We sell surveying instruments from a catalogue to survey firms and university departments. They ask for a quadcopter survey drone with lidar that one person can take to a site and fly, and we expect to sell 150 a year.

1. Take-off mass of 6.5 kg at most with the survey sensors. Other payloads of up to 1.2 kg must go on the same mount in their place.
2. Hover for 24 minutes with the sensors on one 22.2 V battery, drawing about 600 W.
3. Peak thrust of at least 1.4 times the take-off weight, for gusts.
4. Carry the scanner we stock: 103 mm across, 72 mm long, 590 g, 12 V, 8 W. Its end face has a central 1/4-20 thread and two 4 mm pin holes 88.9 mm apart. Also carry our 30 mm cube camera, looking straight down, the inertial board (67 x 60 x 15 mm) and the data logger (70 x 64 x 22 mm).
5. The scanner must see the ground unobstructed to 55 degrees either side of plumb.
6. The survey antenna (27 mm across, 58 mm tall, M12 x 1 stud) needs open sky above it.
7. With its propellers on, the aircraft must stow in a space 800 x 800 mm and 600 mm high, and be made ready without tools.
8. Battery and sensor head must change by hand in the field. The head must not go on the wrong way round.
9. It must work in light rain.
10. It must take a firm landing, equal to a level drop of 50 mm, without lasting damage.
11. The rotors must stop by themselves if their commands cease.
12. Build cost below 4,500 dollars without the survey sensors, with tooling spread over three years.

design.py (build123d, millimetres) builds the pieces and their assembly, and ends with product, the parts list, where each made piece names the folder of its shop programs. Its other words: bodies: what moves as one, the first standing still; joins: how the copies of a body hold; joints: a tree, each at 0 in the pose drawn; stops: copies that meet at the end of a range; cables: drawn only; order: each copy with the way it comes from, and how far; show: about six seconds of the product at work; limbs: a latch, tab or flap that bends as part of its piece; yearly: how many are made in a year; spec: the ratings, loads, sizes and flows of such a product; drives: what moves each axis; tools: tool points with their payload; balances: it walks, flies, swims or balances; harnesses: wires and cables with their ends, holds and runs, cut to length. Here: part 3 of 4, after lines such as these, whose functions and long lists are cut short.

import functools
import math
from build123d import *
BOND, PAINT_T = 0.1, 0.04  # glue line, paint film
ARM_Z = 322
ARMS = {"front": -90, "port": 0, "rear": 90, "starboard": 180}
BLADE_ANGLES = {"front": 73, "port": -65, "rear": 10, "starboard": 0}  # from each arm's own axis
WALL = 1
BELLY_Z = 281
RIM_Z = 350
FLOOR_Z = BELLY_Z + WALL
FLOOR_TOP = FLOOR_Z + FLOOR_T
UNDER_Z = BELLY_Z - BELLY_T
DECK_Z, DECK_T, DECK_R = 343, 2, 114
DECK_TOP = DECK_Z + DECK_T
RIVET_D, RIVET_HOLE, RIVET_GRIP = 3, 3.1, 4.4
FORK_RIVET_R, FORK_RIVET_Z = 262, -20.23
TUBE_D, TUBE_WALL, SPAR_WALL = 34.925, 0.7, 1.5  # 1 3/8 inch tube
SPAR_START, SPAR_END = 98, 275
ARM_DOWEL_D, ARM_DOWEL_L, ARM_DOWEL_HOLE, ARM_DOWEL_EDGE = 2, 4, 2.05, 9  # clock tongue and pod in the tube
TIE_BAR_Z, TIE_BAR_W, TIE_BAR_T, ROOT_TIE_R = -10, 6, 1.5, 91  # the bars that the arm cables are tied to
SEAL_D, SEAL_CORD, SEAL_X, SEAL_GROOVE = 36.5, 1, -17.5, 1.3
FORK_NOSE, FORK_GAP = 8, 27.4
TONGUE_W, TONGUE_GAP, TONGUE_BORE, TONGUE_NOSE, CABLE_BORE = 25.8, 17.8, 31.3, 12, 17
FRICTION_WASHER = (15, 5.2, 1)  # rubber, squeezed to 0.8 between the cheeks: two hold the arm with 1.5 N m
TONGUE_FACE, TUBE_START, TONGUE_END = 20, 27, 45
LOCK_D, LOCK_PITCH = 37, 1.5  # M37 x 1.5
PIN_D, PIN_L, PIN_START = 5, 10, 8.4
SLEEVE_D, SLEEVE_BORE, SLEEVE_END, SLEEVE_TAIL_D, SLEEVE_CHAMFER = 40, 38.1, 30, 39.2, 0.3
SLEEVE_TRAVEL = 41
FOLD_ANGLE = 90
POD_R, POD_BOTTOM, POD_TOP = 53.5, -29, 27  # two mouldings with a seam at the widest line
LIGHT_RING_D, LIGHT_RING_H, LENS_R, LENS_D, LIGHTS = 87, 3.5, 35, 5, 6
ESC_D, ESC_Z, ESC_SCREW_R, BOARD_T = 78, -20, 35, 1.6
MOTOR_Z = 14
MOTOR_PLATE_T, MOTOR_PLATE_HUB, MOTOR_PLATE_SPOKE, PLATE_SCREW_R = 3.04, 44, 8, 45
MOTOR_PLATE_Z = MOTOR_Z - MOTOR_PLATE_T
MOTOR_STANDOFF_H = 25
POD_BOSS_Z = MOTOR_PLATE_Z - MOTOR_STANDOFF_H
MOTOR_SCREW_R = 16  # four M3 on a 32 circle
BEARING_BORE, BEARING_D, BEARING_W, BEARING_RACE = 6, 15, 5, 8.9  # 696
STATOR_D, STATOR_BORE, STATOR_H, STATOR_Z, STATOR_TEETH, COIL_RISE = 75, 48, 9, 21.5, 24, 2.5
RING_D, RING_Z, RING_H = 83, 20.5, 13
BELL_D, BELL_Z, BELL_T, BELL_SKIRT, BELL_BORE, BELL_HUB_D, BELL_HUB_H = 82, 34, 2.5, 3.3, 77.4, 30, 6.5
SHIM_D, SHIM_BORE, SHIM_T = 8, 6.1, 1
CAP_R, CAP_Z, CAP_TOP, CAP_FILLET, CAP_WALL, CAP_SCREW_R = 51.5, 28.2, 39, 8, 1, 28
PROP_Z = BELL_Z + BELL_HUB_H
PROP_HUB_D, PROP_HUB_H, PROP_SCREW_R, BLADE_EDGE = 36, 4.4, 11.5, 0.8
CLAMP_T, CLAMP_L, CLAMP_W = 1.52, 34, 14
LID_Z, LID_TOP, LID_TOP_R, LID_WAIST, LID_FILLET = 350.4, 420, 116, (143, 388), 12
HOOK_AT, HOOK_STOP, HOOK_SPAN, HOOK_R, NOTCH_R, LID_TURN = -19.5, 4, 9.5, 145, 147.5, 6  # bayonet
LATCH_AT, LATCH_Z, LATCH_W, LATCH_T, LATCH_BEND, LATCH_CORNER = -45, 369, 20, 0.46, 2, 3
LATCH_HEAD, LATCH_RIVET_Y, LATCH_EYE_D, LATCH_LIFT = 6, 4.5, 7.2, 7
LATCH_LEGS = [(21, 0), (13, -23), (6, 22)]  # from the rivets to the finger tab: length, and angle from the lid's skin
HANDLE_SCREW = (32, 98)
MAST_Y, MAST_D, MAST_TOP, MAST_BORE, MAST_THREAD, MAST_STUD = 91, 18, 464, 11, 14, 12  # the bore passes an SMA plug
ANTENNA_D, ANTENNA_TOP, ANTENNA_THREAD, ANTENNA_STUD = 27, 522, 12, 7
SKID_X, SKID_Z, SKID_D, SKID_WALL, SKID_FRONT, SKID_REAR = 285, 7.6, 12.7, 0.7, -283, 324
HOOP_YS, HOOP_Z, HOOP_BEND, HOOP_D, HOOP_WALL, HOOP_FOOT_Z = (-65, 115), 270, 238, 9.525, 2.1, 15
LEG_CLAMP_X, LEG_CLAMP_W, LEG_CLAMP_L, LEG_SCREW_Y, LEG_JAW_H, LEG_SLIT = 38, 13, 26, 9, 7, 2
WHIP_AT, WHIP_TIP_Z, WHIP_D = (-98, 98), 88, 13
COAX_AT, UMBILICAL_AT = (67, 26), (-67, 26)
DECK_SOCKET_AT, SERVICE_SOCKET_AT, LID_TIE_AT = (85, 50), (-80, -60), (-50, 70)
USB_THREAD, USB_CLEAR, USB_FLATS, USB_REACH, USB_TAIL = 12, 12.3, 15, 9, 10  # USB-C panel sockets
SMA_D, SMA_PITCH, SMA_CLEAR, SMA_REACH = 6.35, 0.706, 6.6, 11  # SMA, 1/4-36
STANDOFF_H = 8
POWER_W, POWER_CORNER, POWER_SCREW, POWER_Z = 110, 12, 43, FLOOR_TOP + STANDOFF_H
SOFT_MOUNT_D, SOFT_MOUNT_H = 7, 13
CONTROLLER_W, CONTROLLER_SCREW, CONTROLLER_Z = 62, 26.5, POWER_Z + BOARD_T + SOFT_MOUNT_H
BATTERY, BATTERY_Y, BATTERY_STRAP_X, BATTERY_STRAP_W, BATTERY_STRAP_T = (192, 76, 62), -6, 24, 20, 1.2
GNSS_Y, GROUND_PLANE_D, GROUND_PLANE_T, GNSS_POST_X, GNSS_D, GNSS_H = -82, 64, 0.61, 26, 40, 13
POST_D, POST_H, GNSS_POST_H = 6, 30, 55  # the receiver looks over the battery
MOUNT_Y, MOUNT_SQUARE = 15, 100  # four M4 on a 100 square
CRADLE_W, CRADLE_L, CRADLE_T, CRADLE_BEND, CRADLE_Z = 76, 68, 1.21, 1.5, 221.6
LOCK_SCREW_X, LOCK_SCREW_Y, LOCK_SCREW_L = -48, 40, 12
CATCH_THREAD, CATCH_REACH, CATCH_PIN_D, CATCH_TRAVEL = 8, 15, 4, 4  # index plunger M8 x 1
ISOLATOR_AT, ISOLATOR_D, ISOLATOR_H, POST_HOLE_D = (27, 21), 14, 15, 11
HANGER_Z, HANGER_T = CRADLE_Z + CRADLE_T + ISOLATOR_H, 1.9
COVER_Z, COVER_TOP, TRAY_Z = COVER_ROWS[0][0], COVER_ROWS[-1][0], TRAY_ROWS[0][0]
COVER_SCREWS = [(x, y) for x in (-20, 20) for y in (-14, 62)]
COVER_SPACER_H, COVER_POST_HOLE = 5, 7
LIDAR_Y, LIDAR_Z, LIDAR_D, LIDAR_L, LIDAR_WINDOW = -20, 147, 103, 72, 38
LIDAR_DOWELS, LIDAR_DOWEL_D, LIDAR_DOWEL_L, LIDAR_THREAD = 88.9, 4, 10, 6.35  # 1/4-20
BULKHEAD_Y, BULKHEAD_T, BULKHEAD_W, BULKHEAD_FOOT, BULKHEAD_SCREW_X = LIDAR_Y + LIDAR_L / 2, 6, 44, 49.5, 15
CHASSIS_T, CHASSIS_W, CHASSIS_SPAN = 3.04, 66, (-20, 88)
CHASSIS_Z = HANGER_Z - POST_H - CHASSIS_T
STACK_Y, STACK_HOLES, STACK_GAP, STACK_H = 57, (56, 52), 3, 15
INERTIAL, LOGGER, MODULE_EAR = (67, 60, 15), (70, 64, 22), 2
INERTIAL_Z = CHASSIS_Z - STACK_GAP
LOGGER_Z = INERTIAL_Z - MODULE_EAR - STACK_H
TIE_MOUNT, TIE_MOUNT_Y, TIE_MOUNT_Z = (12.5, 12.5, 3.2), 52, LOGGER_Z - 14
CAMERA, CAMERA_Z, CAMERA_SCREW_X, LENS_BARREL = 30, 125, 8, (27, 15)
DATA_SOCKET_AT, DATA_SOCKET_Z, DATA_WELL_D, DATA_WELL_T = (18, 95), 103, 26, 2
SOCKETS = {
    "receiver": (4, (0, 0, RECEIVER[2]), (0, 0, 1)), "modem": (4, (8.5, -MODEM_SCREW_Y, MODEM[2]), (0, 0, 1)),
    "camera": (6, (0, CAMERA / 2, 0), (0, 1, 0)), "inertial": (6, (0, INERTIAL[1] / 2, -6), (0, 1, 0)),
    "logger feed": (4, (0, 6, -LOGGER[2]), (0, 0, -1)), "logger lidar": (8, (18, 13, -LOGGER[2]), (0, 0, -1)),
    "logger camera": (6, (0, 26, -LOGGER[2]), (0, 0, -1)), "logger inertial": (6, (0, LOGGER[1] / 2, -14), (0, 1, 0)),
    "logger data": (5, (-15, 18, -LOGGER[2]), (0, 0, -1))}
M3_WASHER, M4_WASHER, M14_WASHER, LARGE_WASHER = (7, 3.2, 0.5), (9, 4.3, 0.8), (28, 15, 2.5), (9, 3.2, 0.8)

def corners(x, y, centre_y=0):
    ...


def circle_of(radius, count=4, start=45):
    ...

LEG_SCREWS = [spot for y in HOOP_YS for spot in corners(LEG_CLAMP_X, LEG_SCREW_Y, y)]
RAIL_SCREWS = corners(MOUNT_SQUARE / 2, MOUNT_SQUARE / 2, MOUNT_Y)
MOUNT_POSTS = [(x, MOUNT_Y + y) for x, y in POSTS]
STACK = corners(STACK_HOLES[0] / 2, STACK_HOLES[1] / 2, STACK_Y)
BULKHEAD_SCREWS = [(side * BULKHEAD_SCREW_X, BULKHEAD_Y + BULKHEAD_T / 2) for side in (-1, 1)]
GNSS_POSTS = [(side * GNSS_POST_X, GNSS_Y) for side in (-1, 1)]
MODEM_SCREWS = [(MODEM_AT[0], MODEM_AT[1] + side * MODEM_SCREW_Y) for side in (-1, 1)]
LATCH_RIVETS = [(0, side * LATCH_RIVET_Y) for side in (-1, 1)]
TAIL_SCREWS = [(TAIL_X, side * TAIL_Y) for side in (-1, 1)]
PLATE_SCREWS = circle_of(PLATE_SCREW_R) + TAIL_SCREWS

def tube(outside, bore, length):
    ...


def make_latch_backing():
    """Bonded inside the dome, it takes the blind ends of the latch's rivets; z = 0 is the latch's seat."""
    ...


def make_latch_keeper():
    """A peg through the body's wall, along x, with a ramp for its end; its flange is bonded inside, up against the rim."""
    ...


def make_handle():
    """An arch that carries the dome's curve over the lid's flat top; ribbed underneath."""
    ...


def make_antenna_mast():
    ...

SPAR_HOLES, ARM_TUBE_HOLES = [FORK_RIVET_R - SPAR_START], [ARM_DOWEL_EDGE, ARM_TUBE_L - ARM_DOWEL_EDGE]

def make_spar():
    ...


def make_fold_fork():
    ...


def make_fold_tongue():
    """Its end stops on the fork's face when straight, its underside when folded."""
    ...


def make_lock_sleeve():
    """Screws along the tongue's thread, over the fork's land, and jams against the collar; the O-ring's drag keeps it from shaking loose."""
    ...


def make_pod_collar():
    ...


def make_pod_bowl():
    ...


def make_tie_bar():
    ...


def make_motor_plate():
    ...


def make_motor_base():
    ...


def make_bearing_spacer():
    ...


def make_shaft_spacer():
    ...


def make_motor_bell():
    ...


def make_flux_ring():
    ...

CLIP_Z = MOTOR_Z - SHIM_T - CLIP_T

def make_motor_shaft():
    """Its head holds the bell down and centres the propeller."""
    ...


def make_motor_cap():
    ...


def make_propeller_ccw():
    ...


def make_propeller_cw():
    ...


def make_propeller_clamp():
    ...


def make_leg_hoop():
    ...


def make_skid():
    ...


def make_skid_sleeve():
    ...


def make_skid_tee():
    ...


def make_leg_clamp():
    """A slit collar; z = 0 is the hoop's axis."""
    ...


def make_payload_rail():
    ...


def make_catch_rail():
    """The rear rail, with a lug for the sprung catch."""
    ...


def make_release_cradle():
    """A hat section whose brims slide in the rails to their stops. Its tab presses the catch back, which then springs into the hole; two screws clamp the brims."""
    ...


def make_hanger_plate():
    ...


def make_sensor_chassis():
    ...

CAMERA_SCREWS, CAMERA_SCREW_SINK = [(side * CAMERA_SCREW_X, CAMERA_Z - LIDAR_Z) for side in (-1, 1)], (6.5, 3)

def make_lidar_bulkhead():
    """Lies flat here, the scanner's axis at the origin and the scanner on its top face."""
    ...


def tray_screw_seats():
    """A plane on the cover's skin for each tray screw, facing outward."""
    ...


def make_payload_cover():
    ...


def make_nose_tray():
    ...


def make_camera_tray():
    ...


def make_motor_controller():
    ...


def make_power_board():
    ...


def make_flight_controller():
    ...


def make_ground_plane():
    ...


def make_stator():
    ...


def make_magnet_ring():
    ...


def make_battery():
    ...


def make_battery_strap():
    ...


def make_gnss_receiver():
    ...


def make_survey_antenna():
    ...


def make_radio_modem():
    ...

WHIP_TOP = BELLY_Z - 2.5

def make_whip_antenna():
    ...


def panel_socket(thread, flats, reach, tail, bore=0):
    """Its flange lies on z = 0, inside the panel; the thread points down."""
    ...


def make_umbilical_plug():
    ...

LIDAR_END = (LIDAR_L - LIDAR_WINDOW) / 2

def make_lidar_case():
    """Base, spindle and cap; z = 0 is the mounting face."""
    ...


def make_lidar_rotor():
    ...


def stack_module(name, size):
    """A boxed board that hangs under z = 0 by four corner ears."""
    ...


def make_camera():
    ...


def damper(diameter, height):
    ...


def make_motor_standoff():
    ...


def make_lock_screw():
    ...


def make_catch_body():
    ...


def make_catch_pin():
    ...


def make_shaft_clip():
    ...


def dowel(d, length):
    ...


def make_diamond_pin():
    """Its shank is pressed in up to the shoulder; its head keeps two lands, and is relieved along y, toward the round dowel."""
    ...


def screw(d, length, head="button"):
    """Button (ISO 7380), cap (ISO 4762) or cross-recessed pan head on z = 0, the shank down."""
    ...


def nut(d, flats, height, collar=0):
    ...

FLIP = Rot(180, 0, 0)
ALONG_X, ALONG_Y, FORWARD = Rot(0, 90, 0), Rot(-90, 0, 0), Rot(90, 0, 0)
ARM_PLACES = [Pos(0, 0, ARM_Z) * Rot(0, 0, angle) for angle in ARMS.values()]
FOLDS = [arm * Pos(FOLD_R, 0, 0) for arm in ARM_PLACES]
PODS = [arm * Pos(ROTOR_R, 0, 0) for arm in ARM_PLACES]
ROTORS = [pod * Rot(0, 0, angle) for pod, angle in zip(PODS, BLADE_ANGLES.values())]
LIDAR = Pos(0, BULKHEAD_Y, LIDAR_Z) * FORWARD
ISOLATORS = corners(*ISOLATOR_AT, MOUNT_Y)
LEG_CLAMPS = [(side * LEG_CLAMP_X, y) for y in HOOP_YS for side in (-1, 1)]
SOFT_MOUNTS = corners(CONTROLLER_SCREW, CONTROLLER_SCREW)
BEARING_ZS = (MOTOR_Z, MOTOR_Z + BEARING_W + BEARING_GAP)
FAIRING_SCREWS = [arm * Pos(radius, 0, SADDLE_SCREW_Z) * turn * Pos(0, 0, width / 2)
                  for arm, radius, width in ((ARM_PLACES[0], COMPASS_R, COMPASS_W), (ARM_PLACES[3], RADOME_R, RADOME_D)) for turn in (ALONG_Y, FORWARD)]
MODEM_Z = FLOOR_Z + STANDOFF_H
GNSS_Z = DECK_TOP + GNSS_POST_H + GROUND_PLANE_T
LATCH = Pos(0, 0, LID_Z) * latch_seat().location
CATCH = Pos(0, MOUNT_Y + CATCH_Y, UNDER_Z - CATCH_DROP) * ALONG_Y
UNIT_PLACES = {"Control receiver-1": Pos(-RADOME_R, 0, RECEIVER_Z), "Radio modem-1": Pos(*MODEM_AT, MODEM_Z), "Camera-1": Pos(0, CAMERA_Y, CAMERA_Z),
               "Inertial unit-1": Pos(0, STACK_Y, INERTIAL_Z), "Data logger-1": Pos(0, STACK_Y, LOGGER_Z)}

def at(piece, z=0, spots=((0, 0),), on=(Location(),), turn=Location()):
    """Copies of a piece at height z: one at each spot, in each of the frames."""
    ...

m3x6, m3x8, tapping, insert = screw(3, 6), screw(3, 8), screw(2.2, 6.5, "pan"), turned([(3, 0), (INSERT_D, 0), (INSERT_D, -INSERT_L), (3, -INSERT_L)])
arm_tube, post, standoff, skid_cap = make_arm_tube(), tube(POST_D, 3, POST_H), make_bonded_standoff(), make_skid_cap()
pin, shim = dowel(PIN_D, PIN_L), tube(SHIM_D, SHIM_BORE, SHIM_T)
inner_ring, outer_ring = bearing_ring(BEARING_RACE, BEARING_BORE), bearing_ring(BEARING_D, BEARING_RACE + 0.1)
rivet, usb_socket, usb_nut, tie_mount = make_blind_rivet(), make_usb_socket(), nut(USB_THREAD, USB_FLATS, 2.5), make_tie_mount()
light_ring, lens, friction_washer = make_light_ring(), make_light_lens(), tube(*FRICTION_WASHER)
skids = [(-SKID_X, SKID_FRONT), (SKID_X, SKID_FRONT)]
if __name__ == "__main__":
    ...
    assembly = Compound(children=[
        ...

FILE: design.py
        LATCH * make_latch_backing(),  # Latch backing-1
        *at(rivet, LATCH_T, LATCH_RIVETS, [LATCH]),  # Latch rivet
        Pos(0, 0, ARM_Z) * Rot(0, 0, LATCH_AT) * make_latch_keeper(),  # Latch keeper-1
        Pos(0, 0, LID_Z) * make_handle(),  # Handle-1
        *at(insert, LID_TOP, corners(*HANDLE_SCREW), turn=FLIP),  # Handle insert
        *at(tube(*LARGE_WASHER), LID_TOP - WALL, corners(*HANDLE_SCREW), turn=FLIP),  # Handle washer
        *at(m3x6, LID_TOP - WALL - LARGE_WASHER[2], corners(*HANDLE_SCREW), turn=FLIP),  # Handle screw
        Pos(0, MAST_Y, LID_TOP) * make_antenna_mast(),  # Antenna mast-1
        Pos(0, MAST_Y, LID_TOP - WALL) * FLIP * tube(*M14_WASHER),  # Mast washer-1
        Pos(0, MAST_Y, LID_TOP - WALL - M14_WASHER[2]) * FLIP * nut(MAST_THREAD, 21, 7),  # Mast nut-1
        Pos(0, MAST_Y, MAST_TOP) * make_survey_antenna(),  # Survey antenna-1

        *at(make_spar(), 0, [(SPAR_START, 0)], ARM_PLACES, ALONG_X),  # Spar
        *at(make_fold_fork(), on=FOLDS),  # Fold fork
        *at(rivet, FORK_RIVET_Z, [(FORK_RIVET_R, 0)], ARM_PLACES, FLIP),  # Fork rivet
        *at(Torus((SEAL_D + SEAL_CORD) / 2, SEAL_CORD / 2), 0, [(SEAL_X + SEAL_GROOVE / 2, 0)], FOLDS, ALONG_X),  # Fold seal
        *at(make_fold_tongue(), on=FOLDS),  # Fold tongue
        *[fold * turn * Pos(0, 0, (TONGUE_W + FORK_GAP) / 4 - FRICTION_WASHER[2] / 2) * friction_washer for fold in FOLDS for turn in (ALONG_Y, FORWARD)],  # Friction washer
        *[fold * turn * Pos(0, 0, PIN_START) * pin for fold in FOLDS for turn in (ALONG_Y, FORWARD)],  # Fold pin
        *at(make_lock_sleeve(), on=FOLDS),  # Lock sleeve
        *at(arm_tube, 0, [(TUBE_START, 0)], FOLDS[:1], ALONG_X),  # Front arm tube
        *at(arm_tube, 0, [(TUBE_START, 0)], FOLDS[1:], ALONG_X),  # Arm tube
        *at(dowel(ARM_DOWEL_D, ARM_DOWEL_L), -TUBE_D / 2, [(TUBE_START + x, 0) for x in ARM_TUBE_HOLES], FOLDS),  # Arm dowel
        *at(make_pod_bowl(), on=PODS),  # Pod bowl
        *at(make_pod_collar(), on=PODS),  # Pod collar
        *at(make_tie_bar(), TIE_BAR_Z - TIE_BAR_T, on=PODS),  # Tie bar
        *at(light_ring, POD_BOTTOM, on=PODS[:1]),  # Light ring
        *at(lens, POD_BOTTOM - LIGHT_RING_H, circle_of(LENS_R, LIGHTS, 0), PODS[:1]),  # Light lens
        *at(light_ring, POD_BOTTOM, on=PODS[1:]),  # Pod window
        *at(lens, POD_BOTTOM - LIGHT_RING_H, circle_of(LENS_R, LIGHTS, 0), PODS[1:]),  # Green lens
        *at(make_motor_controller(), ESC_Z, on=PODS),  # Motor controller
        *at(tapping, ESC_Z + BOARD_T, circle_of(ESC_SCREW_R), PODS),  # Controller screw
        *at(insert, POD_BOSS_Z, circle_of(PLATE_SCREW_R), PODS),  # Pod insert
        *at(insert, MOTOR_PLATE_Z, TAIL_SCREWS, PODS),  # Collar insert
        *at(make_motor_standoff(), POD_BOSS_Z, circle_of(PLATE_SCREW_R), PODS),  # Motor standoff
        *at(make_motor_plate(), MOTOR_PLATE_Z, on=PODS),  # Motor plate
        *at(m3x8, MOTOR_Z, PLATE_SCREWS, PODS),  # Plate screw
        *at(make_motor_base(), MOTOR_Z, on=PODS),  # Motor base
        *at(m3x8, MOTOR_PLATE_Z, circle_of(MOTOR_SCREW_R), PODS, FLIP),  # Motor screw
        *at(make_stator(), STATOR_Z, on=PODS),  # Stator
        *[pod * Pos(0, 0, z) * outer_ring for pod in PODS for z in BEARING_ZS],  # Bearing outer ring
        *[pod * Pos(0, 0, z) * inner_ring for pod in PODS for z in BEARING_ZS],  # Bearing inner ring
        *at(make_bearing_spacer(), MOTOR_Z + BEARING_W, on=PODS),  # Bearing spacer
        *at(make_shaft_spacer(), MOTOR_Z + BEARING_W, on=PODS),  # Shaft spacer
        *at(make_motor_shaft(), on=ROTORS),  # Motor shaft
        *[rotor * Pos(0, 0, z) * shim for rotor in ROTORS for z in (BELL_Z - SHIM_T, BELL_Z - 2 * SHIM_T, MOTOR_Z - SHIM_T)],  # Shaft shim
        *at(make_shaft_clip(), CLIP_Z, on=PODS),  # Shaft clip
        *at(make_motor_bell(), BELL_Z, on=ROTORS),  # Motor bell
        *at(make_flux_ring(), RING_Z, on=ROTORS),  # Flux ring
        *at(make_magnet_ring(), STATOR_Z, on=ROTORS),  # Magnet ring
        *at(make_motor_cap(), on=ROTORS),  # Motor cap
        *at(screw(2.5, 5), CAP_TOP, circle_of(CAP_SCREW_R, 2, 90), ROTORS),  # Cap screw
        *at(make_propeller_ccw(), PROP_Z + PROP_HUB_H / 2, on=ROTORS[0::2]),  # Propeller CCW
        *at(make_propeller_cw(), PROP_Z + PROP_HUB_H / 2, on=ROTORS[1::2]),  # Propeller CW
        *at(make_propeller_clamp(), PROP_Z + PROP_HUB_H, on=ROTORS),  # Propeller clamp
        *at(screw(3, 12, "cap"), PROP_Z + PROP_HUB_H + CLAMP_T, circle_of(PROP_SCREW_R, 2, 0), ROTORS),  # Propeller screw

        *at(make_leg_hoop(), 0, [(0, y) for y in HOOP_YS]),  # Leg hoop
        *at(make_leg_clamp(), HOOP_Z, LEG_CLAMPS),  # Leg clamp
        *at(screw(3, 25), HOOP_Z - LEG_JAW_H, LEG_SCREWS, turn=FLIP),  # Leg screw
        *at(nut(3, 5.5, 2.4, 1.6), FLOOR_TOP, LEG_SCREWS),  # Leg nut
        *at(make_skid_tee(), SKID_Z, [(x, y) for x in (-SKID_X, SKID_X) for y in HOOP_YS]),  # Skid tee
        *at(make_skid(), SKID_Z, skids, turn=ALONG_Y),  # Skid
        *at(make_skid_sleeve(), SKID_Z, skids, turn=ALONG_Y),  # Skid sleeve
        *at(skid_cap, SKID_Z, skids, turn=FORWARD),  # Skid cap
        *at(skid_cap, SKID_Z, [(x, SKID_REAR) for x, _ in skids], turn=ALONG_Y),  # Skid cap

        *at(standoff, FLOOR_TOP, corners(POWER_SCREW, POWER_SCREW)),  # Bonded standoff
        *at(standoff, FLOOR_Z, MODEM_SCREWS),  # Bonded standoff
        Pos(0, 0, POWER_Z) * make_power_board(),  # Power board-1
        *at(m3x6, POWER_Z + BOARD_T, corners(POWER_SCREW, POWER_SCREW)),  # Board screw
        *at(m3x6, MODEM_Z + BOARD_T, MODEM_SCREWS),  # Board screw
        *at(damper(SOFT_MOUNT_D, SOFT_MOUNT_H), POWER_Z + BOARD_T, SOFT_MOUNTS),  # Soft mount
        *at(m3x6, POWER_Z, SOFT_MOUNTS, turn=FLIP),  # Soft mount screw
        *at(m3x6, CONTROLLER_Z + BOARD_T, SOFT_MOUNTS),  # Soft mount screw
        Pos(0, 0, CONTROLLER_Z) * make_flight_controller(),  # Flight controller-1
        UNIT_PLACES["Radio modem-1"] * make_radio_modem(),  # Radio modem-1
        Pos(*WHIP_AT, FLOOR_TOP) * panel_socket(SMA_D, 8, SMA_REACH, 6),  # Whip socket-1
        Pos(*COAX_AT, FLOOR_Z) * panel_socket(SMA_D, 8, SMA_REACH, 9),  # Coax feedthrough-1
        *at(nut(SMA_D, 8, 2), BELLY_Z, [WHIP_AT, COAX_AT], turn=FLIP),  # SMA nut
        Pos(*DECK_SOCKET_AT, DECK_Z) * FLIP * panel_socket(SMA_D, 8, SMA_REACH, 6),  # Deck socket-1
        *at(nut(SMA_D, 8, 2), DECK_TOP, [DECK_SOCKET_AT]),  # SMA nut
        Pos(*SERVICE_SOCKET_AT, DECK_Z) * FLIP * usb_socket,  # USB socket-1
        Pos(*SERVICE_SOCKET_AT, DECK_TOP) * usb_nut,  # USB nut-1
        Pos(*WHIP_AT, WHIP_TOP) * make_whip_antenna(),  # Whip antenna-1
        Pos(*UMBILICAL_AT, FLOOR_Z) * panel_socket(10, 13, 8, 7, 8),  # Umbilical socket-1
        Pos(*UMBILICAL_AT, BELLY_Z) * FLIP * nut(10, 12, 2.5),  # Umbilical nut-1
        Pos(*UMBILICAL_AT, FLOOR_Z - 8) * make_umbilical_plug(),  # Umbilical plug-1
        Pos(0, BATTERY_Y, DECK_TOP) * make_battery(),  # Battery-1
        *at(make_battery_strap(), DECK_TOP, [(side * BATTERY_STRAP_X, BATTERY_Y) for side in (-1, 1)]),  # Battery strap
        *at(tube(POST_D, 3, GNSS_POST_H), DECK_TOP, GNSS_POSTS),  # Antenna post
        Pos(0, GNSS_Y, DECK_TOP + GNSS_POST_H) * make_ground_plane(),  # Ground plane-1
        *at(m3x6, DECK_Z, GNSS_POSTS, turn=FLIP),  # Antenna post screw
        *at(m3x6, GNSS_Z, GNSS_POSTS),  # Antenna post screw
        Pos(0, GNSS_Y, GNSS_Z) * make_gnss_receiver(),  # GNSS receiver-1

        Pos(0, MOUNT_Y, UNDER_Z) * make_payload_rail(),  # Payload rail-1
        Pos(0, MOUNT_Y, UNDER_Z) * make_catch_rail(),  # Catch rail-1
        CATCH * make_catch_body(),  # Catch body-1
        CATCH * make_catch_pin(),  # Catch pin-1
        *at(tube(*M4_WASHER), FLOOR_TOP, RAIL_SCREWS),  # Rail washer
        *at(screw(4, 10), FLOOR_TOP + M4_WASHER[2], RAIL_SCREWS),  # Rail screw
        *at(make_lock_screw(), UNDER_Z - CRADLE_T - LOCK_SCREW_L, [(LOCK_SCREW_X, MOUNT_Y + side * LOCK_SCREW_Y) for side in (-1, 1)], turn=FLIP),  # Lock screw
        Pos(0, MOUNT_Y, CRADLE_Z) * make_release_cradle(),  # Release cradle-1
        *at(damper(ISOLATOR_D, ISOLATOR_H), CRADLE_Z + CRADLE_T, ISOLATORS),  # Isolator

        *at(m3x6, CRADLE_Z, ISOLATORS, turn=FLIP),  # Isolator screw
        *at(m3x6, HANGER_Z + HANGER_T, ISOLATORS),  # Isolator screw
        Pos(0, MOUNT_Y, HANGER_Z) * make_hanger_plate(),  # Hanger plate-1
        *at(post, HANGER_Z - POST_H, MOUNT_POSTS),  # Hanger post
        *at(m3x8, CHASSIS_Z, MOUNT_POSTS, turn=FLIP),  # Post screw
        *at(m3x8, HANGER_Z + HANGER_T, MOUNT_POSTS),  # Post screw
        Pos(0, 0, CHASSIS_Z) * make_sensor_chassis(),  # Sensor chassis-1
        LIDAR * make_lidar_bulkhead(),  # Lidar bulkhead-1
        *at(m3x8, CHASSIS_Z + CHASSIS_T, BULKHEAD_SCREWS),  # Bulkhead screw
        LIDAR * Pos(0, LIDAR_DOWELS / 2, -BULKHEAD_T) * dowel(LIDAR_DOWEL_D, LIDAR_DOWEL_L),  # Lidar dowel-1
        LIDAR * Pos(0, -LIDAR_DOWELS / 2, -BULKHEAD_T) * make_diamond_pin(),  # Lidar diamond pin-1
        LIDAR * make_lidar_case(),  # Lidar case-1
        LIDAR * Pos(0, 0, LIDAR_END) * tube(LIDAR_D - 2, LIDAR_D - 6, LIDAR_WINDOW),  # Lidar window-1
        LIDAR * Pos(0, 0, LIDAR_L / 2) * make_lidar_rotor(),  # Lidar rotor-1
        LIDAR * Pos(0, 0, -BULKHEAD_T) * FLIP * screw(LIDAR_THREAD, 12.7),  # Lidar screw-1
        UNIT_PLACES["Camera-1"] * make_camera(),  # Camera-1
        *at(m3x8, -CAMERA_SCREW_SINK[1], CAMERA_SCREWS, [LIDAR]),  # Camera screw
        *at(tube(POST_D, 3.2, STACK_GAP), INERTIAL_Z, STACK),  # Inertial spacer
        UNIT_PLACES["Inertial unit-1"] * stack_module("inertial", INERTIAL),  # Inertial unit-1
        *at(tube(POST_D, 3.2, STACK_H), LOGGER_Z, STACK),  # Logger spacer
        UNIT_PLACES["Data logger-1"] * stack_module("logger", LOGGER),  # Data logger-1
        *at(screw(3, 25), LOGGER_Z - MODULE_EAR, STACK, turn=FLIP),  # Logger screw
        *[Pos(side * LOGGER[0] / 2, TIE_MOUNT_Y, TIE_MOUNT_Z) * Rot(0, side * 90, 0) * tie_mount for side in (-1, 1)],  # Tie mount
        *at(tie_mount, LID_TOP - WALL, [LID_TIE_AT], turn=FLIP),  # Tie mount
        *at(tube(POST_D, 3.2, COVER_SPACER_H), CHASSIS_Z + CHASSIS_T, COVER_SCREWS),  # Cover spacer
        make_payload_cover(),  # Payload cover-1
        *at(tube(*M3_WASHER), COVER_TOP + PAINT_T, COVER_SCREWS),  # Cover washer
        *at(screw(3, 10), COVER_TOP + PAINT_T + M3_WASHER[2], COVER_SCREWS),  # Cover screw
        make_nose_tray(),  # Nose tray-1
        make_camera_tray(),  # Camera tray-1
        Pos(*DATA_SOCKET_AT, DATA_SOCKET_Z) * usb_socket,  # USB socket-2
        Pos(*DATA_SOCKET_AT, DATA_SOCKET_Z - DATA_WELL_T) * FLIP * usb_nut,  # USB nut-2
        *[seat.offset(PAINT_T).location * tapping for seat in tray_screw_seats()],  # Tray screw
    ])


# ---- The product

ABOVE, BELOW, AHEAD, ASTERN = [0, 0, 1], [0, 0, -1], [0, -1, 0], [0, 1, 0]
WHITE, BLACK, BLUE = "white paint", "black paint", "#1f6fe0 paint"
ALLOY, STRONG_ALLOY, SHEET_ALLOY, LAMINATE, HOUSING = "aluminium 6061-T6", "aluminium 7075-T6", "aluminium 5052-H32", "phenolic laminate", "PC-ABS"


def point(frame, x=0, y=0, z=0):
    return [round(v, 3) for v in (frame * Pos(x, y, z)).position]


def way(frame, x=0, y=0, z=0):
    return [round(b - a, 3) for a, b in zip(point(frame), point(frame, x, y, z))]


def copies(name, count, batch=1):
    """The names of one batch of so many copies: an arm's share of the screws, say."""
    return [f"{name}-{(batch - 1) * count + i + 1}" for i in range(count)]


def made(name, material, finish, **more):
    return {name: {"folder": name.lower().replace(" ", "_"), "material": material, "finish": finish, **more}}


def unit(name, sold_as, material, finish, grams, *threads):
    return {name: {"bought": sold_as, "material": material, "finish": finish, "grams": grams, **({"threads": list(threads)} if threads else {})}}


def thread(male, d, pitch, start, end):
    """A thread between two points, or between two heights on the piece's z axis."""
    start, end = ([0, 0, p] if isinstance(p, (int, float)) else list(p) for p in (start, end))
    return {"male": male, "d": d, "pitch": pitch, "from": start, "to": end}


def put(names, side=None, travel=30, **more):
    return {"put": [names] if isinstance(names, str) else names, **({"from": side, "travel": travel} if side else {}), **more}


def group(name, steps, side, travel, **more):
    return [{"group": name, "steps": steps}, put("@" + name, side, travel, **more)]


MOTOR_KIT = "frameless brushless outrunner motor 7509, 24 teeth, 28 poles, 150 KV, 22.2 V 250 W"
SCANNER = "16-channel spinning lidar 103 x 72 with its own motor, 12 V 8 W"
PROPELLER = "carbon-epoxy propeller 27.5 x 7.5, balanced, 3600 rpm at most, "
PLUNGER = "index plunger M8x1, pin 4, travel 4, no rest position"
RIVET = "blind rivet 3 x 8, dome, aluminium, grip 3.5 to 5"
PATCH = " with nylon locking patch"  # liquid thread lockers crack polycarbonate
STANDARD_PARTS = {
    "ISO7380 M3x6" + PATCH: ["Deck screw", "Handle screw", "Board screw", "Soft mount screw", "Antenna post screw", "Isolator screw"],
    "ISO7380 M3x8" + PATCH: ["Plate screw", "Motor screw", "Post screw", "Bulkhead screw", "Camera screw"],
    "ISO7380 M3x10" + PATCH: ["Cover screw"], "ISO7380 M3x25" + PATCH: ["Logger screw"],
    "ISO7380 M4x10" + PATCH: ["Rail screw"], "ISO7380 M2.5x5" + PATCH: ["Cap screw"], "ISO7380 M3x25": ["Leg screw"], "ISO10511 M3": ["Leg nut"],
    "ISO7089 M3": ["Cover washer"], "ISO7089 M4": ["Rail washer"], "TAPPING 2.2x6.5": ["Compass screw", "Controller screw", "Tray screw", "Fairing screw"],
    "ISO4035 M14x1": ["Mast nut"], "ISO7089 M14": ["Mast washer"], "INSERT M3x6": ["Bracket insert", "Handle insert", "Pod insert", "Collar insert"],
    "ISO2338 5x10": ["Fold pin"], "ISO2338 4x10": ["Lidar dowel"], "ISO2338 2x4": ["Arm dowel"],
    "ORING 36.5x1": ["Fold seal"], "BEARING 696": ["Bearing outer ring", "Bearing inner ring"], "DIN6799 5": ["Shaft clip"]}
PIECES = {
    **made("Lower shell", "PC", WHITE), **made("Upper shell", "PC", WHITE), **made("Lid", "PC", WHITE),
    **made("Inner frame", LAMINATE, "black plastic"), **made("Outer frame", LAMINATE, "black plastic"), **made("Keel web", LAMINATE, "black plastic"),
    **made("Seam strap", "PC", "black plastic"), **made("Deck bracket", "PA12", "black plastic"), **made("Lid hook", "PA12", "black plastic"),
    **made("Key hook", "PA12", "black plastic"), **made("Latch backing", "PA12", "black plastic"), **made("Latch keeper", "PA12", "black plastic"),
    **made("Lid latch", "stainless spring steel 301", "blackened steel", flexible=True),
    **made("Floor ring", LAMINATE, "black plastic"), **made("Floor beam", LAMINATE, "black plastic"), **made("Belly plate", LAMINATE, "black plastic"),
    **made("Battery deck", LAMINATE, "black plastic"), **made("Lid ring", LAMINATE, "black plastic"),
    **made("Radome saddle", "PA12", "white plastic"), **made("Compass saddle", "PA12", "white plastic"),
    **made("Radome", "PA12", WHITE), **made("Compass box", "PA12", WHITE), **made("Handle", HOUSING, WHITE), **made("Lid gasket", "foam", "black rubber"),
    **made("Antenna mast", ALLOY, "black anodised", threads=[
        thread(True, MAST_THREAD, 1, -MAST_STUD, -1.5), thread(False, ANTENNA_THREAD, 1, MAST_TOP - LID_TOP, MAST_TOP - LID_TOP - ANTENNA_STUD - 3)]),
    **made("Spar", ALLOY, "aluminium"), **made("Arm tube", ALLOY, WHITE), **made("Front arm tube", ALLOY, BLUE, folder="arm_tube"),
    **made("Fold fork", STRONG_ALLOY, "black anodised"),
    **made("Fold tongue", STRONG_ALLOY, "black anodised", threads=[thread(True, LOCK_D, LOCK_PITCH, (TONGUE_FACE, 0, 0), (TUBE_START, 0, 0))]),
    **made("Lock sleeve", ALLOY, WHITE, threads=[thread(False, LOCK_D, LOCK_PITCH, (TONGUE_FACE - 1, 0, 0), (SLEEVE_END, 0, 0))]),
    **made("Pod bowl", HOUSING, WHITE), **made("Pod collar", HOUSING, WHITE), **made("Motor cap", HOUSING, WHITE), **made("Tie bar", "PC", "black plastic"),
    **made("Light ring", "PC", "#35363a plastic"), **made("Pod window", "PC", "#8c8e90 plastic", folder="light_ring"),
    **made("Motor plate", ALLOY, "aluminium"), **made("Motor base", ALLOY, "gold anodised"), **made("Motor bell", ALLOY, "gold anodised"),
    **made("Bearing spacer", ALLOY, "aluminium"), **made("Shaft spacer", ALLOY, "aluminium"),
    **made("Motor shaft", "stainless steel 420", "stainless steel"), **made("Flux ring", "mild steel S235", "zinc steel"),
    **made("Propeller clamp", ALLOY, "black anodised"), **made("Catch rail", ALLOY, "black anodised"),
    **made("Leg hoop", STRONG_ALLOY, "black anodised"), **made("Skid", STRONG_ALLOY, "black anodised"), **made("Skid sleeve", "PVC", "#1f6fe0 plastic"),
    **made("Leg clamp", "PA12", "black plastic"), **made("Skid tee", "PA12", "black plastic"), **made("Skid cap", "PA12", "black plastic"),
    **made("Motor controller", "FR4", "green"), **made("Power board", "FR4", "green"), **made("Flight controller", "FR4", "green"), **made("Compass board", "FR4", "green"),
    **made("Ground plane", SHEET_ALLOY, "aluminium"), **made("Payload rail", ALLOY, "black anodised"), **made("Release cradle", SHEET_ALLOY, "black anodised"),
    **made("Hanger plate", ALLOY, "black anodised"), **made("Sensor chassis", ALLOY, "aluminium"), **made("Lidar bulkhead", ALLOY, "aluminium"),
    **made("Payload cover", HOUSING, WHITE), **made("Nose tray", "PA12", BLACK), **made("Camera tray", "PA12", BLACK),
    **{name: {"bought": size} for size, names in STANDARD_PARTS.items() for name in names},
    "Propeller screw": {"bought": "ISO4762 M3x12" + PATCH, "finish": "red paint"},
    **unit("Propeller CCW", PROPELLER + "anticlockwise", "carbon fibre", "black plastic", 60),
    **unit("Propeller CW", PROPELLER + "clockwise", "carbon fibre", "black plastic", 60),
    **{name: {"bought": RIVET, "material": "aluminium", "finish": "aluminium", "grams": 0.37, "set": True} for name in ("Fork rivet", "Latch rivet")},
    **unit("Friction washer", "flat rubber washer 5.2 x 15 x 1, EPDM 70 Shore A", "rubber EPDM", "black rubber", 0.2),
    **unit("Catch body", PLUNGER, "zinc steel", "zinc steel", 6, thread(True, CATCH_THREAD, 1, -1, -CATCH_REACH)),
    **unit("Catch pin", PLUNGER, "steel pin, blackened, with a pa6 knob", "black", 6),
    **unit("USB socket", "sealed USB-C panel socket with M12 x 1 neck and lead", "plastic", "black plastic", 5, thread(True, USB_THREAD, 1, 0, -USB_REACH)),
    **unit("USB nut", "panel nut M12 x 1", "brass", "nickel", 1.7, thread(False, USB_THREAD, 1, 0, 2.5)),
    **unit("Stator", MOTOR_KIT, "steel", "copper", 125),
    **unit("Magnet ring", MOTOR_KIT, "steel", "nickel", 28),
    **unit("Shaft shim", "shim ring 6 x 8 x 1, steel", "steel", "steel", 0.2),
    **unit("Light lens", "amber dome lens 6 mm for a 4 mm hole", "PC", "orange plastic", 0.1),
    **unit("Green lens", "green dome lens 6 mm for a 4 mm hole", "PC", "green plastic", 0.1),
    **unit("Battery", "lithium-polymer battery 6S 22.2 V 13 Ah with protection board, thermistor and XT90 socket", "plastic", "#30343c plastic", 1900),
    **unit("Battery strap", "hook-and-loop strap 20 x 330", "fabric", "red fabric", 6),
    **unit("GNSS receiver", "GNSS receiver with patch antenna 40 x 13, 5 V 0.3 W", "plastic", "black plastic", 22),
    **unit("Survey antenna", "helical L1/L2 GNSS antenna 27 x 58 with coax lead", "plastic", "black plastic", 25, thread(True, ANTENNA_THREAD, 1, 0, -ANTENNA_STUD)),
    **unit("Radio modem", "radio modem module 2.4 GHz, 5 V 2 W", "FR4", "nickel", 14),
    **unit("Control receiver", "radio control receiver with built-in aerial, 5 V 0.5 W", "plastic", "black plastic", 9),
    **unit("Whip antenna", "whip antenna 2.4 GHz, 190 mm, SMA", "plastic", "black plastic", 20, thread(False, SMA_D, SMA_PITCH, 0, -7)),
    **unit("Whip socket", "SMA bulkhead socket with U.FL pigtail", "brass", "gold", 4, thread(True, SMA_D, SMA_PITCH, 0, -SMA_REACH)),
    **unit("Deck socket", "SMA bulkhead socket with SMA pigtail", "brass", "gold", 4, thread(True, SMA_D, SMA_PITCH, 0, -SMA_REACH)),
    **unit("Coax feedthrough", "SMA bulkhead adapter, socket to socket", "brass", "gold", 5, thread(True, SMA_D, SMA_PITCH, 0, -SMA_REACH)),
    **unit("SMA nut", "SMA panel nut 1/4-36", "brass", "gold", 0.4, thread(False, SMA_D, SMA_PITCH, 0, 2)),
    **unit("Umbilical socket", "M8 panel socket with four solder cups and M10 x 0.75 neck, 30 V, 3 A", "brass", "nickel", 6, thread(True, 10, 0.75, 0, -8), thread(False, 8, 1, -1, -8)),
    **unit("Umbilical nut", "panel nut M10 x 0.75", "brass", "nickel", 1, thread(False, 10, 0.75, 0, 2.5)),
    **unit("Umbilical plug", "moulded cable plug M8 A, 4 pins, 30 V, 3 A", "plastic", "white plastic", 7, thread(True, 8, 1, 0, 6)),
    **unit("Bonded standoff", "adhesive-bonded standoff M3 x 8, base 12", "aluminium", "aluminium", 0.7, thread(False, 3, 0.5, STANDOFF_H, 1.5)),
    **unit("Tie mount", "self-adhesive tie base 12.5 x 12.5, four-way", "PA6", "white plastic", 0.3),
    **unit("Soft mount", "silicone damper 7 x 13, two M3 inserts", "silicone", "blue rubber", 1.2, thread(False, 3, 0.5, 0, 5.6), thread(False, 3, 0.5, SOFT_MOUNT_H, SOFT_MOUNT_H - 5.6)),
    **unit("Isolator", "silicone damper 14 x 15, two M3 inserts", "silicone", "black rubber", 4, thread(False, 3, 0.5, 0, 5.6), thread(False, 3, 0.5, ISOLATOR_H, ISOLATOR_H - 5.6)),
    **unit("Antenna post", "aluminium round spacer M3 x 55, threaded, outside 6", "aluminium", "aluminium", 3.3, thread(False, 3, 0.5, 0, GNSS_POST_H)),
    **unit("Hanger post", "aluminium round spacer M3 x 30, threaded, outside 6", "aluminium", "aluminium", 1.8, thread(False, 3, 0.5, 0, POST_H)),
    **unit("Inertial spacer", "aluminium round spacer M3 x 3, plain, outside 6", "aluminium", "aluminium", 0.2),
    **unit("Cover spacer", "aluminium round spacer M3 x 5, plain, outside 6", "aluminium", "aluminium", 0.3),
    **unit("Logger spacer", "aluminium round spacer M3 x 15, plain, outside 6", "aluminium", "aluminium", 0.8),
    **unit("Motor standoff", "male-female hexagon standoff M3 x 25 + 6, 5.5 across flats, aluminium", "aluminium", "aluminium", 1.7,
           thread(False, 3, 0.5, MOTOR_STANDOFF_H, MOTOR_STANDOFF_H - 7), thread(True, 3, 0.5, 0, -6)),
    **unit("Handle washer", "large or penny washer ISO7093 M3, 9 x 0.8, zinc steel", "steel", "zinc steel", 0.35),
    **unit("Lock screw", "knurled thumb screw M4 x 12, with collar, head 16 x 9.5", "steel", "blackened steel", 8.8, thread(True, 4, 0.7, 0, -LOCK_SCREW_L)),
    **unit("Lidar case", SCANNER, "aluminium", "aluminium", 330, thread(False, LIDAR_THREAD, 1.27, 0, 8)),
    **unit("Lidar window", SCANNER, "PC", "#16242e plastic", 30), **unit("Lidar rotor", SCANNER, "aluminium", "black plastic", 230),
    **unit("Lidar diamond pin", "shouldered diamond locating pin, head 4 x 4 with lands 1 wide, shank 3 m6 x 6, hardened and ground steel", "steel", "steel", 0.6),
    **unit("Lidar screw", "button head screw 1/4-20 x 1/2", "steel", "steel", 4, thread(True, LIDAR_THREAD, 1.27, 0, -12.7)),
    **unit("Camera", "industrial camera 30 mm cube with C-mount lens, 5 V 2 W", "aluminium", "black paint", 70,
           *[thread(False, 3, 0.5, (x, -CAMERA / 2, 0), (x, 6 - CAMERA / 2, 0)) for x, _ in CAMERA_SCREWS]),
    **unit("Inertial unit", "GNSS-inertial board 67 x 60 x 15, 12 V 3.5 W", "aluminium", "nickel", 60),
    **unit("Data logger", "embedded data logger computer, 9 to 30 V 5 W, with 12 V and 5 V sensor outlets", "aluminium", "dark grey paint", 120),
}

HOOKS, LIDAR_PINS = [*copies("Lid hook", 3), "Key hook-1"], ["Lidar dowel-1", "Lidar diamond pin-1"]
BODIES = {"frame": [], "lidar rotor": ["Lidar rotor-1"], "catch pin": ["Catch pin-1"],
          "lid": ["Lid-1", "Lid ring-1", "Handle-1", "Antenna mast-1", "Mast washer-1", "Mast nut-1", "Survey antenna-1", "Tie mount-3", "Lid latch-1", "Latch backing-1",
                  *copies("Latch rivet", 2), *HOOKS, *[copy for name in ("Handle insert", "Handle washer", "Handle screw") for copy in copies(name, 4)]]}
# "glue" is epoxy, but adhesive tape under the gasket, the two receivers and the tie mounts
# "press" of a brass insert is heat-setting; "tie" is a hook-and-loop strap
JOINS = [
    ["Upper shell-1", "Lower shell-1", "glue"], ["Floor ring-1", "Lower shell-1", "glue"], ["Radome saddle-1", "Lower shell-1", "glue"], ["Compass saddle-1", "Lower shell-1", "glue"],
    ["Control receiver-1", "Radome-1", "glue"], ["Lid gasket-1", "Upper shell-1", "glue"], ["Lid ring-1", "Lid-1", "glue"], ["GNSS receiver-1", "Ground plane-1", "glue"],
    *[[name, "Floor ring-1" if k < 4 else "Lower shell-1", "glue"] for k, name in enumerate(copies("Bonded standoff", 6))],
    ["Floor beam-1", "Floor ring-1", "glue"], ["Latch backing-1", "Lid-1", "glue"], ["Latch keeper-1", "Upper shell-1", "glue"], ["Tie mount-3", "Lid-1", "glue"],
    *[[name, other, "glue"] for name in HOOKS for other in ("Lid-1", "Lid ring-1")],
    *[[name, "Handle-1", "press"] for name in copies("Handle insert", 4)],
    *[[name, "Lidar bulkhead-1", "press"] for name in LIDAR_PINS],
    *[[name, "Data logger-1", "glue"] for name in copies("Tie mount", 2)], *[[name, "Sensor chassis-1", "glue"] for name in copies("Cover spacer", 4)],
    *[[name, held, "tie"] for name in copies("Battery strap", 2) for held in ("Battery-1", "Battery deck-1")],
    *[join for k in (1, 2) for join in (
        [f"Skid sleeve-{k}", f"Skid-{k}", "glue"], [f"Skid cap-{k}", f"Skid-{k}", "glue"], [f"Skid cap-{k + 2}", f"Skid-{k}", "glue"],
        *[[tee, other, "glue"] for j, tee in enumerate(copies("Skid tee", 2, k), 1) for other in (f"Skid-{k}", f"Leg hoop-{j}")],
        *[[collar, f"Leg hoop-{k}", "clamp"] for collar in copies("Leg clamp", 2, k)])]]
JOINTS = [
    {"name": "scanner", "type": "hinge", "on": "frame", "moves": "lidar rotor", "at": [0, LIDAR_Y, LIDAR_Z], "axis": AHEAD},
    # A bayonet: at the end of its turn the lid lifts off
    {"name": "lid", "type": "hinge", "on": "frame", "moves": "lid", "at": [0, 0, RIM_Z], "axis": BELOW, "range": [0, LID_TURN],
     "after": {"latch": LATCH_LIFT}, "holds_by": ["Lid latch-1", "Latch keeper-1"]},
    {"name": "payload catch", "type": "slide", "on": "frame", "moves": "catch pin", "at": point(CATCH), "axis": ASTERN, "range": [0, CATCH_TRAVEL]}]
LATCH_ROOT, LATCH_REACH = RIVET_D + 0.5, sum(length for length, _ in LATCH_LEGS)
LIMBS = [{"name": "latch", "of": "Lid latch-1", "box": [[LATCH_ROOT, -LATCH_W, -LATCH_W], [LATCH_REACH, LATCH_W, LATCH_W]],
          "at": point(LATCH, LATCH_ROOT), "axis": way(LATCH, y=-1), "range": [0, LATCH_LIFT]}]
STOPS = [{"joint": "lid", "at": angle, "between": ["Lid hook-1", "Upper shell-1"]} for angle in (0, LID_TURN)]
DRIVES = [{"joint": "scanner", "by": ["Lidar case-1", "Lidar rotor-1"], "rated": 0.02, "peak": 0.04, "speed": 7200}]
ROOT_STEPS, ARM_STEPS, MOTOR_STEPS, PROPELLER_STEPS = [], [], [], []
PEAK_THRUST = 118  # newtons, all rotors
UNLOCKED = 360 * SLEEVE_TRAVEL / LOCK_PITCH
HANDS = dict(zip(ARMS, (1, -1, 1, -1)))
PARKED = {side: HANDS[side] * 90 + 8 - angle for side, angle in BLADE_ANGLES.items()}  # blades across the arm and a little askew, so that the folded tips pass each other

for k, (side, fold, pod) in enumerate(zip(ARMS, FOLDS, PODS), 1):
    out, back, left, right = way(fold, 1), way(fold, -1), way(fold, 0, 1), way(fold, 0, -1)
    arm_tube, window = ("Front arm tube-1", "Light ring-1") if k == 1 else (f"Arm tube-{k - 1}", f"Pod window-{k - 1}")
    lenses = copies("Light lens", LIGHTS) if k == 1 else copies("Green lens", LIGHTS, k - 1)
    dowels, washers = copies("Arm dowel", 2, k), copies("Friction washer", 2, k)
    collar_inserts, plate_screws = copies("Collar insert", len(TAIL_SCREWS), k), copies("Plate screw", len(PLATE_SCREWS), k)
    prop = f"Propeller {'CCW' if HANDS[side] > 0 else 'CW'}-{(k + 1) // 2}"
    outers, inners, shims, pins = copies("Bearing outer ring", 2, k), copies("Bearing inner ring", 2, k), copies("Shaft shim", 3, k), copies("Fold pin", 2, k)
    BODIES[f"{side} arm"] = [
        arm_tube, window, *lenses, *outers, *pins, *dowels, *washers, *collar_inserts, *plate_screws,
        *[f"{name}-{k}" for name in ("Fold tongue", "Pod bowl", "Pod collar", "Tie bar", "Motor controller", "Motor plate", "Motor base", "Stator", "Bearing spacer")],
        *[copy for name in ("Controller screw", "Pod insert", "Motor standoff", "Motor screw") for copy in copies(name, 4, k)]]
    BODIES[f"{side} sleeve"] = [f"Lock sleeve-{k}"]
    BODIES[f"{side} rotor"] = [
        prop, *inners, *shims, *copies("Cap screw", 2, k), *copies("Propeller screw", 2, k),
        *[f"{name}-{k}" for name in ("Motor shaft", "Shaft spacer", "Shaft clip", "Motor bell", "Flux ring", "Magnet ring", "Motor cap", "Propeller clamp")]]
    JOINS += [
        *[[f"{name}-{k}", shell, "glue"] for name in ("Seam strap", "Fold fork") for shell in ("Lower shell-1", "Upper shell-1")],
        *[[f"{name}-{k}", other, "glue"] for name in ("Inner frame", "Outer frame") for other in ("Floor ring-1", f"Spar-{k}", f"Keel web-{k}")],
        [f"Keel web-{k}", "Floor ring-1", "glue"], [f"Outer frame-{k}", "Upper shell-1", "glue"], [window, f"Pod bowl-{k}", "glue"],
        *[[arm_tube, f"{name}-{k}", "glue"] for name in ("Fold tongue", "Pod bowl", "Pod collar")],
        *[[f"{a}-{k}", f"{b}-{k}", "glue"] for a, b in (("Spar", "Deck bracket"), ("Spar", "Keel web"), ("Spar", "Fold fork"), ("Pod collar", "Pod bowl"), ("Tie bar", "Pod bowl"),
                                                        ("Stator", "Motor base"), ("Flux ring", "Motor bell"), ("Magnet ring", "Flux ring"))],
        *[[name, f"Deck bracket-{k}", "press"] for name in copies("Bracket insert", 2, k)], *[[name, f"Pod bowl-{k}", "press"] for name in copies("Pod insert", 4, k)],
        *[[name, f"Pod collar-{k}", "press"] for name in collar_inserts],
        *[[name, window, "glue"] for name in lenses], *[[name, arm_tube, "glue"] for name in dowels],
        *[[name, f"Fold tongue-{k}", "press"] for name in pins], [f"Motor shaft-{k}", f"Motor bell-{k}", "press"]]
    JOINTS += [
        {"name": f"{side} fold", "type": "hinge", "on": "frame", "moves": f"{side} arm", "at": point(fold), "axis": left, "range": [0, FOLD_ANGLE],
         "after": {f"{side} lock": UNLOCKED, f"{side} rotor": PARKED[side]}, "holds_by": [f"Lock sleeve-{k}", f"Fold fork-{k}"]},
        # The sleeve leaves its thread after five turns and slides the rest of its travel, captive on the tube
        {"name": f"{side} lock", "type": "screw", "on": f"{side} arm", "moves": f"{side} sleeve", "at": point(fold), "axis": out, "pitch": LOCK_PITCH,
         "range": [0, UNLOCKED], "comes_out": True},
        {"name": f"{side} rotor", "type": "hinge", "on": f"{side} arm", "moves": f"{side} rotor", "at": point(pod, z=STATOR_Z), "axis": ABOVE}]
    STOPS += [{"joint": f"{side} fold", "at": angle, "between": [f"Fold tongue-{k}", f"Fold fork-{k}"]} for angle in (0, FOLD_ANGLE)]
    # 150 rpm a volt is 0.064 N m an amp: the motor's 250 W are 11 A and 0.7 N m, and its controller limits it to 14 A and 0.9 N m.
    # Hover: 18 N at 2080 rpm, 0.53 N m, 8.3 A. Full thrust: 29.5 N at 2700 rpm, 0.88 N m, 13.8 A, which a pack at 20 V still gives.
    DRIVES += [{"joint": f"{side} rotor", "by": [f"Stator-{k}", f"Magnet ring-{k}"], "rated": 0.7, "peak": 0.9, "speed": 16200}]
    ROOT_STEPS += [
        *group(f"{side} root", [put(f"Spar-{k}"), put(f"Outer frame-{k}", back, 60), put(f"Keel web-{k}", BELOW), put(f"Inner frame-{k}", back),
                                put(f"Deck bracket-{k}", back), put(copies("Bracket insert", 2, k), ABOVE)], ABOVE, 80),
        put(f"Seam strap-{k}", ABOVE), put(f"Fold fork-{k}", out), put(f"Fork rivet-{k}", BELOW), put(f"Fold seal-{k}", out, 40)]
    ARM_STEPS += [
        *group(f"{side} arm", [put(f"Fold tongue-{k}"), put(arm_tube, out), put(dowels[0], BELOW)], out, 50),
        put(washers, BELOW), put(pins[0], left), put(pins[1], right), put(f"Lock sleeve-{k}", out, 190),
        *group(f"{side} pod", [put(f"Pod bowl-{k}"), put(copies("Pod insert", 4, k), ABOVE), put(copies("Motor standoff", 4, k), ABOVE), put(f"Tie bar-{k}", ABOVE),
                               put(f"Pod collar-{k}", ABOVE), put(collar_inserts, ABOVE), put(window, BELOW), put(lenses, BELOW)], out, 30), put(dowels[1], BELOW),
        # The controller's leads are soldered on the bench, and their plugs drawn through the arm
        *group(f"{side} controller", [put(f"Motor controller-{k}")], ABOVE, 60), put(copies("Controller screw", 4, k), ABOVE, 60)]
    MOTOR_STEPS += [
        *group(f"{side} motor", [
            put(f"Motor base-{k}"), put([outers[1], inners[1]], BELOW), put([f"Bearing spacer-{k}", f"Shaft spacer-{k}"], BELOW), put([outers[0], inners[0]], BELOW), put(f"Stator-{k}", ABOVE),
            # Each bell is balanced with its cap to grade G6.3, by putty inside its skirt
            *group(f"{side} bell", [put(f"Motor bell-{k}"), put(f"Motor shaft-{k}", ABOVE, 40), put(f"Flux ring-{k}", BELOW), put(f"Magnet ring-{k}", BELOW),
                                    put(shims[0], BELOW), put(shims[1], BELOW)], ABOVE, 40),
            put(shims[2], BELOW), put(f"Shaft clip-{k}", back, 50), put(f"Motor plate-{k}", BELOW), put(copies("Motor screw", 4, k), BELOW)], ABOVE, 40),
        put(plate_screws, ABOVE, 40), put(f"Motor cap-{k}", ABOVE), put(copies("Cap screw", 2, k), ABOVE)]
    PROPELLER_STEPS += [put(prop, ABOVE), put(f"Propeller clamp-{k}", ABOVE), put(copies("Propeller screw", 2, k), ABOVE)]

ORDER = [
    put("Lower shell-1"), put("Floor ring-1", ABOVE, 60), put("Floor beam-1", ABOVE, 60),
    *ROOT_STEPS,
    put(["Compass saddle-1", "Radome saddle-1"], BELOW),
    *group("compass", [put("Compass box-1"), put("Compass board-1", ABOVE, 60), put(copies("Compass screw", 2), ABOVE, 60)], BELOW, 40),
    *group("radome", [put("Radome-1"), put("Control receiver-1", ABOVE, 90)], BELOW, 40),
    *[put(f"Fairing screw-{k}", way(place, z=1)) for k, place in enumerate(FAIRING_SCREWS, 1)],
    put("Belly plate-1", BELOW), put(["Payload rail-1", "Catch rail-1"], BELOW), put(copies("Rail washer", 4), ABOVE, 80), put(copies("Rail screw", 4), ABOVE, 80),
    put(["Catch body-1", "Catch pin-1"], ASTERN),
    *[step for k in (1, 2) for step in group(f"hoop {k}", [put(f"Leg hoop-{k}"), put(copies("Leg clamp", 2, k), along=f"Leg hoop-{k}")], BELOW, 30)],
    put(copies("Leg screw", 8), BELOW), put(copies("Leg nut", 8), ABOVE, 80),
    put(copies("Skid tee", 4), BELOW), put(copies("Skid", 2), ASTERN, 430), put(copies("Skid sleeve", 2), AHEAD, 80),
    put(copies("Skid cap", 2), AHEAD), put(copies("Skid cap", 2, 2), ASTERN),
    put(["Whip socket-1", "Coax feedthrough-1", "Umbilical socket-1"], ABOVE, 80), put([*copies("SMA nut", 2), "Umbilical nut-1"], BELOW), put("Whip antenna-1", BELOW),
    put("Upper shell-1", ABOVE, 60), put("Latch keeper-1", way(Rot(0, 0, LATCH_AT), -1)), put("Lid gasket-1", ABOVE),
    *ARM_STEPS,
    # The standoffs are screwed to their boards first, which hold them in place while they are bonded
    *group("avionics", [put("Power board-1"), put(copies("Bonded standoff", 4), BELOW), put(copies("Board screw", 4), ABOVE),
                        put(copies("Soft mount", 4), ABOVE), put(copies("Soft mount screw", 4), BELOW),
                        put("Flight controller-1", ABOVE), put(copies("Soft mount screw", 4, 2), ABOVE)], ABOVE, 80),
    *group("modem", [put("Radio modem-1"), put(copies("Bonded standoff", 2, 3), BELOW), put(copies("Board screw", 2, 3), ABOVE)], ABOVE, 80),
    *MOTOR_STEPS,
    *group("deck", [put("Battery deck-1"), put(copies("Antenna post", 2), ABOVE), put(copies("Antenna post screw", 2), BELOW),
                    put("Deck socket-1", BELOW), put("SMA nut-3", ABOVE), put("USB socket-1", BELOW), put("USB nut-1", ABOVE)], ABOVE, 40),
    put(copies("Deck screw", 8), ABOVE, 40), put("Ground plane-1", ABOVE), put(copies("Antenna post screw", 2, 2), ABOVE), put("GNSS receiver-1", ABOVE),
    put("Battery-1", ABOVE, 60), put(copies("Battery strap", 2), in_place="threaded"),
    *group("payload", [
        put("Sensor chassis-1"), put(copies("Hanger post", 4), ABOVE), put(copies("Post screw", 4), BELOW),
        put(copies("Inertial spacer", 4), BELOW), put("Inertial unit-1", BELOW), put(copies("Logger spacer", 4), BELOW), put("Data logger-1", BELOW),
        put(copies("Logger screw", 4), BELOW, 50), put("Tie mount-1", [-1, 0, 0]), put("Tie mount-2", [1, 0, 0]),
        *group("scanner", [put("Lidar bulkhead-1"), put(LIDAR_PINS, AHEAD), put("Camera-1", ASTERN), put(copies("Camera screw", 2), AHEAD),
                           put(["Lidar case-1", "Lidar window-1", "Lidar rotor-1"], AHEAD), put("Lidar screw-1", ASTERN, 50)], BELOW, 80),
        put(copies("Bulkhead screw", 2), ABOVE, 40), put(copies("Cover spacer", 4), ABOVE),
        put("Payload cover-1", ABOVE, 140), put(copies("Cover washer", 4), ABOVE, 40), put(copies("Cover screw", 4), ABOVE, 40),
        put("Nose tray-1", BELOW), *group("camera tray", [put("Camera tray-1"), put("USB socket-2", ABOVE), put("USB nut-2", BELOW)], BELOW, 30),
        *[put(f"Tray screw-{k}", way(seat.location, z=1)) for k, seat in enumerate(tray_screw_seats(), 1)],
        *group("cradle", [put("Release cradle-1"), put(copies("Isolator", 4), ABOVE, 60), put(copies("Isolator screw", 4), BELOW),
                          put("Hanger plate-1", ABOVE, 60), put(copies("Isolator screw", 4, 2), ABOVE, 60)], ABOVE, 30),
        put(copies("Post screw", 4, 2), ABOVE, 60)], [1, 0, 0], 135, aside={"Catch pin-1": [0, CATCH_TRAVEL, 0]}),
    put(copies("Lock screw", 2), path=[[0, 0, -LOCK_SCREW_L], [-150, 0, 0]]), put("Umbilical plug-1", path=[[0, 0, -10], [-60, 0, 0]]),
    *group("lid", [  # the handle's bosses and the mast's shoulder are bedded in sealant
        put("Lid-1"), put("Latch backing-1", way(LATCH, z=-1)), put("Lid latch-1", way(LATCH, z=1)), put(copies("Latch rivet", 2), way(LATCH, z=1)),
        *group("lid ring", [put("Lid ring-1"), put(HOOKS, ABOVE)], BELOW, 50), put("Tie mount-3", BELOW, 80),
        *group("handle", [put("Handle-1"), put(copies("Handle insert", 4), BELOW)], ABOVE, 30), put(copies("Handle washer", 4), BELOW, 80), put(copies("Handle screw", 4), BELOW, 80),
        put("Antenna mast-1", ABOVE, 60), put("Mast washer-1", BELOW, 80), put("Mast nut-1", BELOW, 80), put("Survey antenna-1", ABOVE)],
        ABOVE, 80, turn={"at": [0, 0, RIM_Z], "axis": BELOW, "angle": LID_TURN}),
    *PROPELLER_STEPS]


# 22.2 V: battery with its protection board, XT90 (the isolator), 10 AWG, power board; 27 A in hover, 56 A peak.
#   Each motor: 15 A fuse, XT30, 16 AWG in the arm, its motor controller, MR30, 16 AWG phase leads; 6.5 A in hover, 14 A peak. The controller reads its current, voltage and heat.
#   Commands come by a CAN bus that only the motors share, on screened pairs, and a motor stops when they cease.
#   Payload: 2 A fuse, M8 umbilical with a CAN bus of its own, data logger; 0.9 A. The logger feeds the lidar and the inertial unit (12 V, 1 A) and the camera (5 V, 0.4 A).
# 12 V and 3.3 V: converters on each motor controller, for gate drivers, lights and logic; 0.1 A.
# 5 V: converter on the power board, for flight controller, modem, control receiver and GNSS receiver, each on a serial port; 0.8 A.
# 3.3 V: regulator on the flight controller, for its sensors on SPI and the compass on I2C, whose six-way plug fits no other port; 0.2 A.
# USB: flight logs leave by the socket on the deck, survey data by the one in the camera tray.

def header(board, ref, **more):
    return {"board": board, "ref": ref, **more}


def end(on, by, place, out, **more):
    return {"on": on, "by": by, "at": list(place), "out": list(out), **more}


def socket(on, name, **more):
    pins, mouth, out = SOCKETS[name]
    return end(on, f"JST GH {pins}", point(UNIT_PLACES[on], *mouth), out, row=[1, 0, 0], **more)


def pin_to_pin(first, second, size, cores):
    return [[net, f"{first}.{pin}", f"{second}.{pin}", f"{size} {colour}", amps] for pin, (net, colour, amps) in enumerate(cores, 1)]


def cable(kind, d, first, second, cores=()):
    wired = {"cores": [[net, str(pin), str(pin), colour, amps] for pin, (net, colour, amps) in enumerate(cores, 1)]} if cores else {"amps": 0.05}
    return [{"kind": kind, "d": d, "from": first, "to": second, **wired}]


def serial(port, amps):
    return [("+5V", "red", amps), (port + "_TX", "yellow", 0.01), (port + "_RX", "green", 0.01), ("GND", "black", amps)]


POWER, PILOT, SIGNAL_WIRE, PLUGGED = "Power board-1", "Flight controller-1", "AWG28 silicone", {"after": "@modem"}
LABELLED = {"keyed": "a coloured label on plug and socket"}
TIE_MOUNT_FACE = LOGGER[0] / 2 + TIE_MOUNT[2]
CAN = [("CANH", "white", 0.05), ("CANL", "blue", 0.05)]
PAYLOAD_CAN = [("PAYH", "white", 0.05), ("PAYL", "black", 0.05)]
FEED = [("VPAY", "brown", 0.9), PAYLOAD_CAN[0], ("GND", "blue", 0.9), PAYLOAD_CAN[1]]
USB = [("VBUS", "red", 0.01), ("USB_D-", "white", 0.02), ("USB_D+", "green", 0.02), ("GND", "black", 0.02), ("GND", "grey", 0.01)]
HARNESSES = []
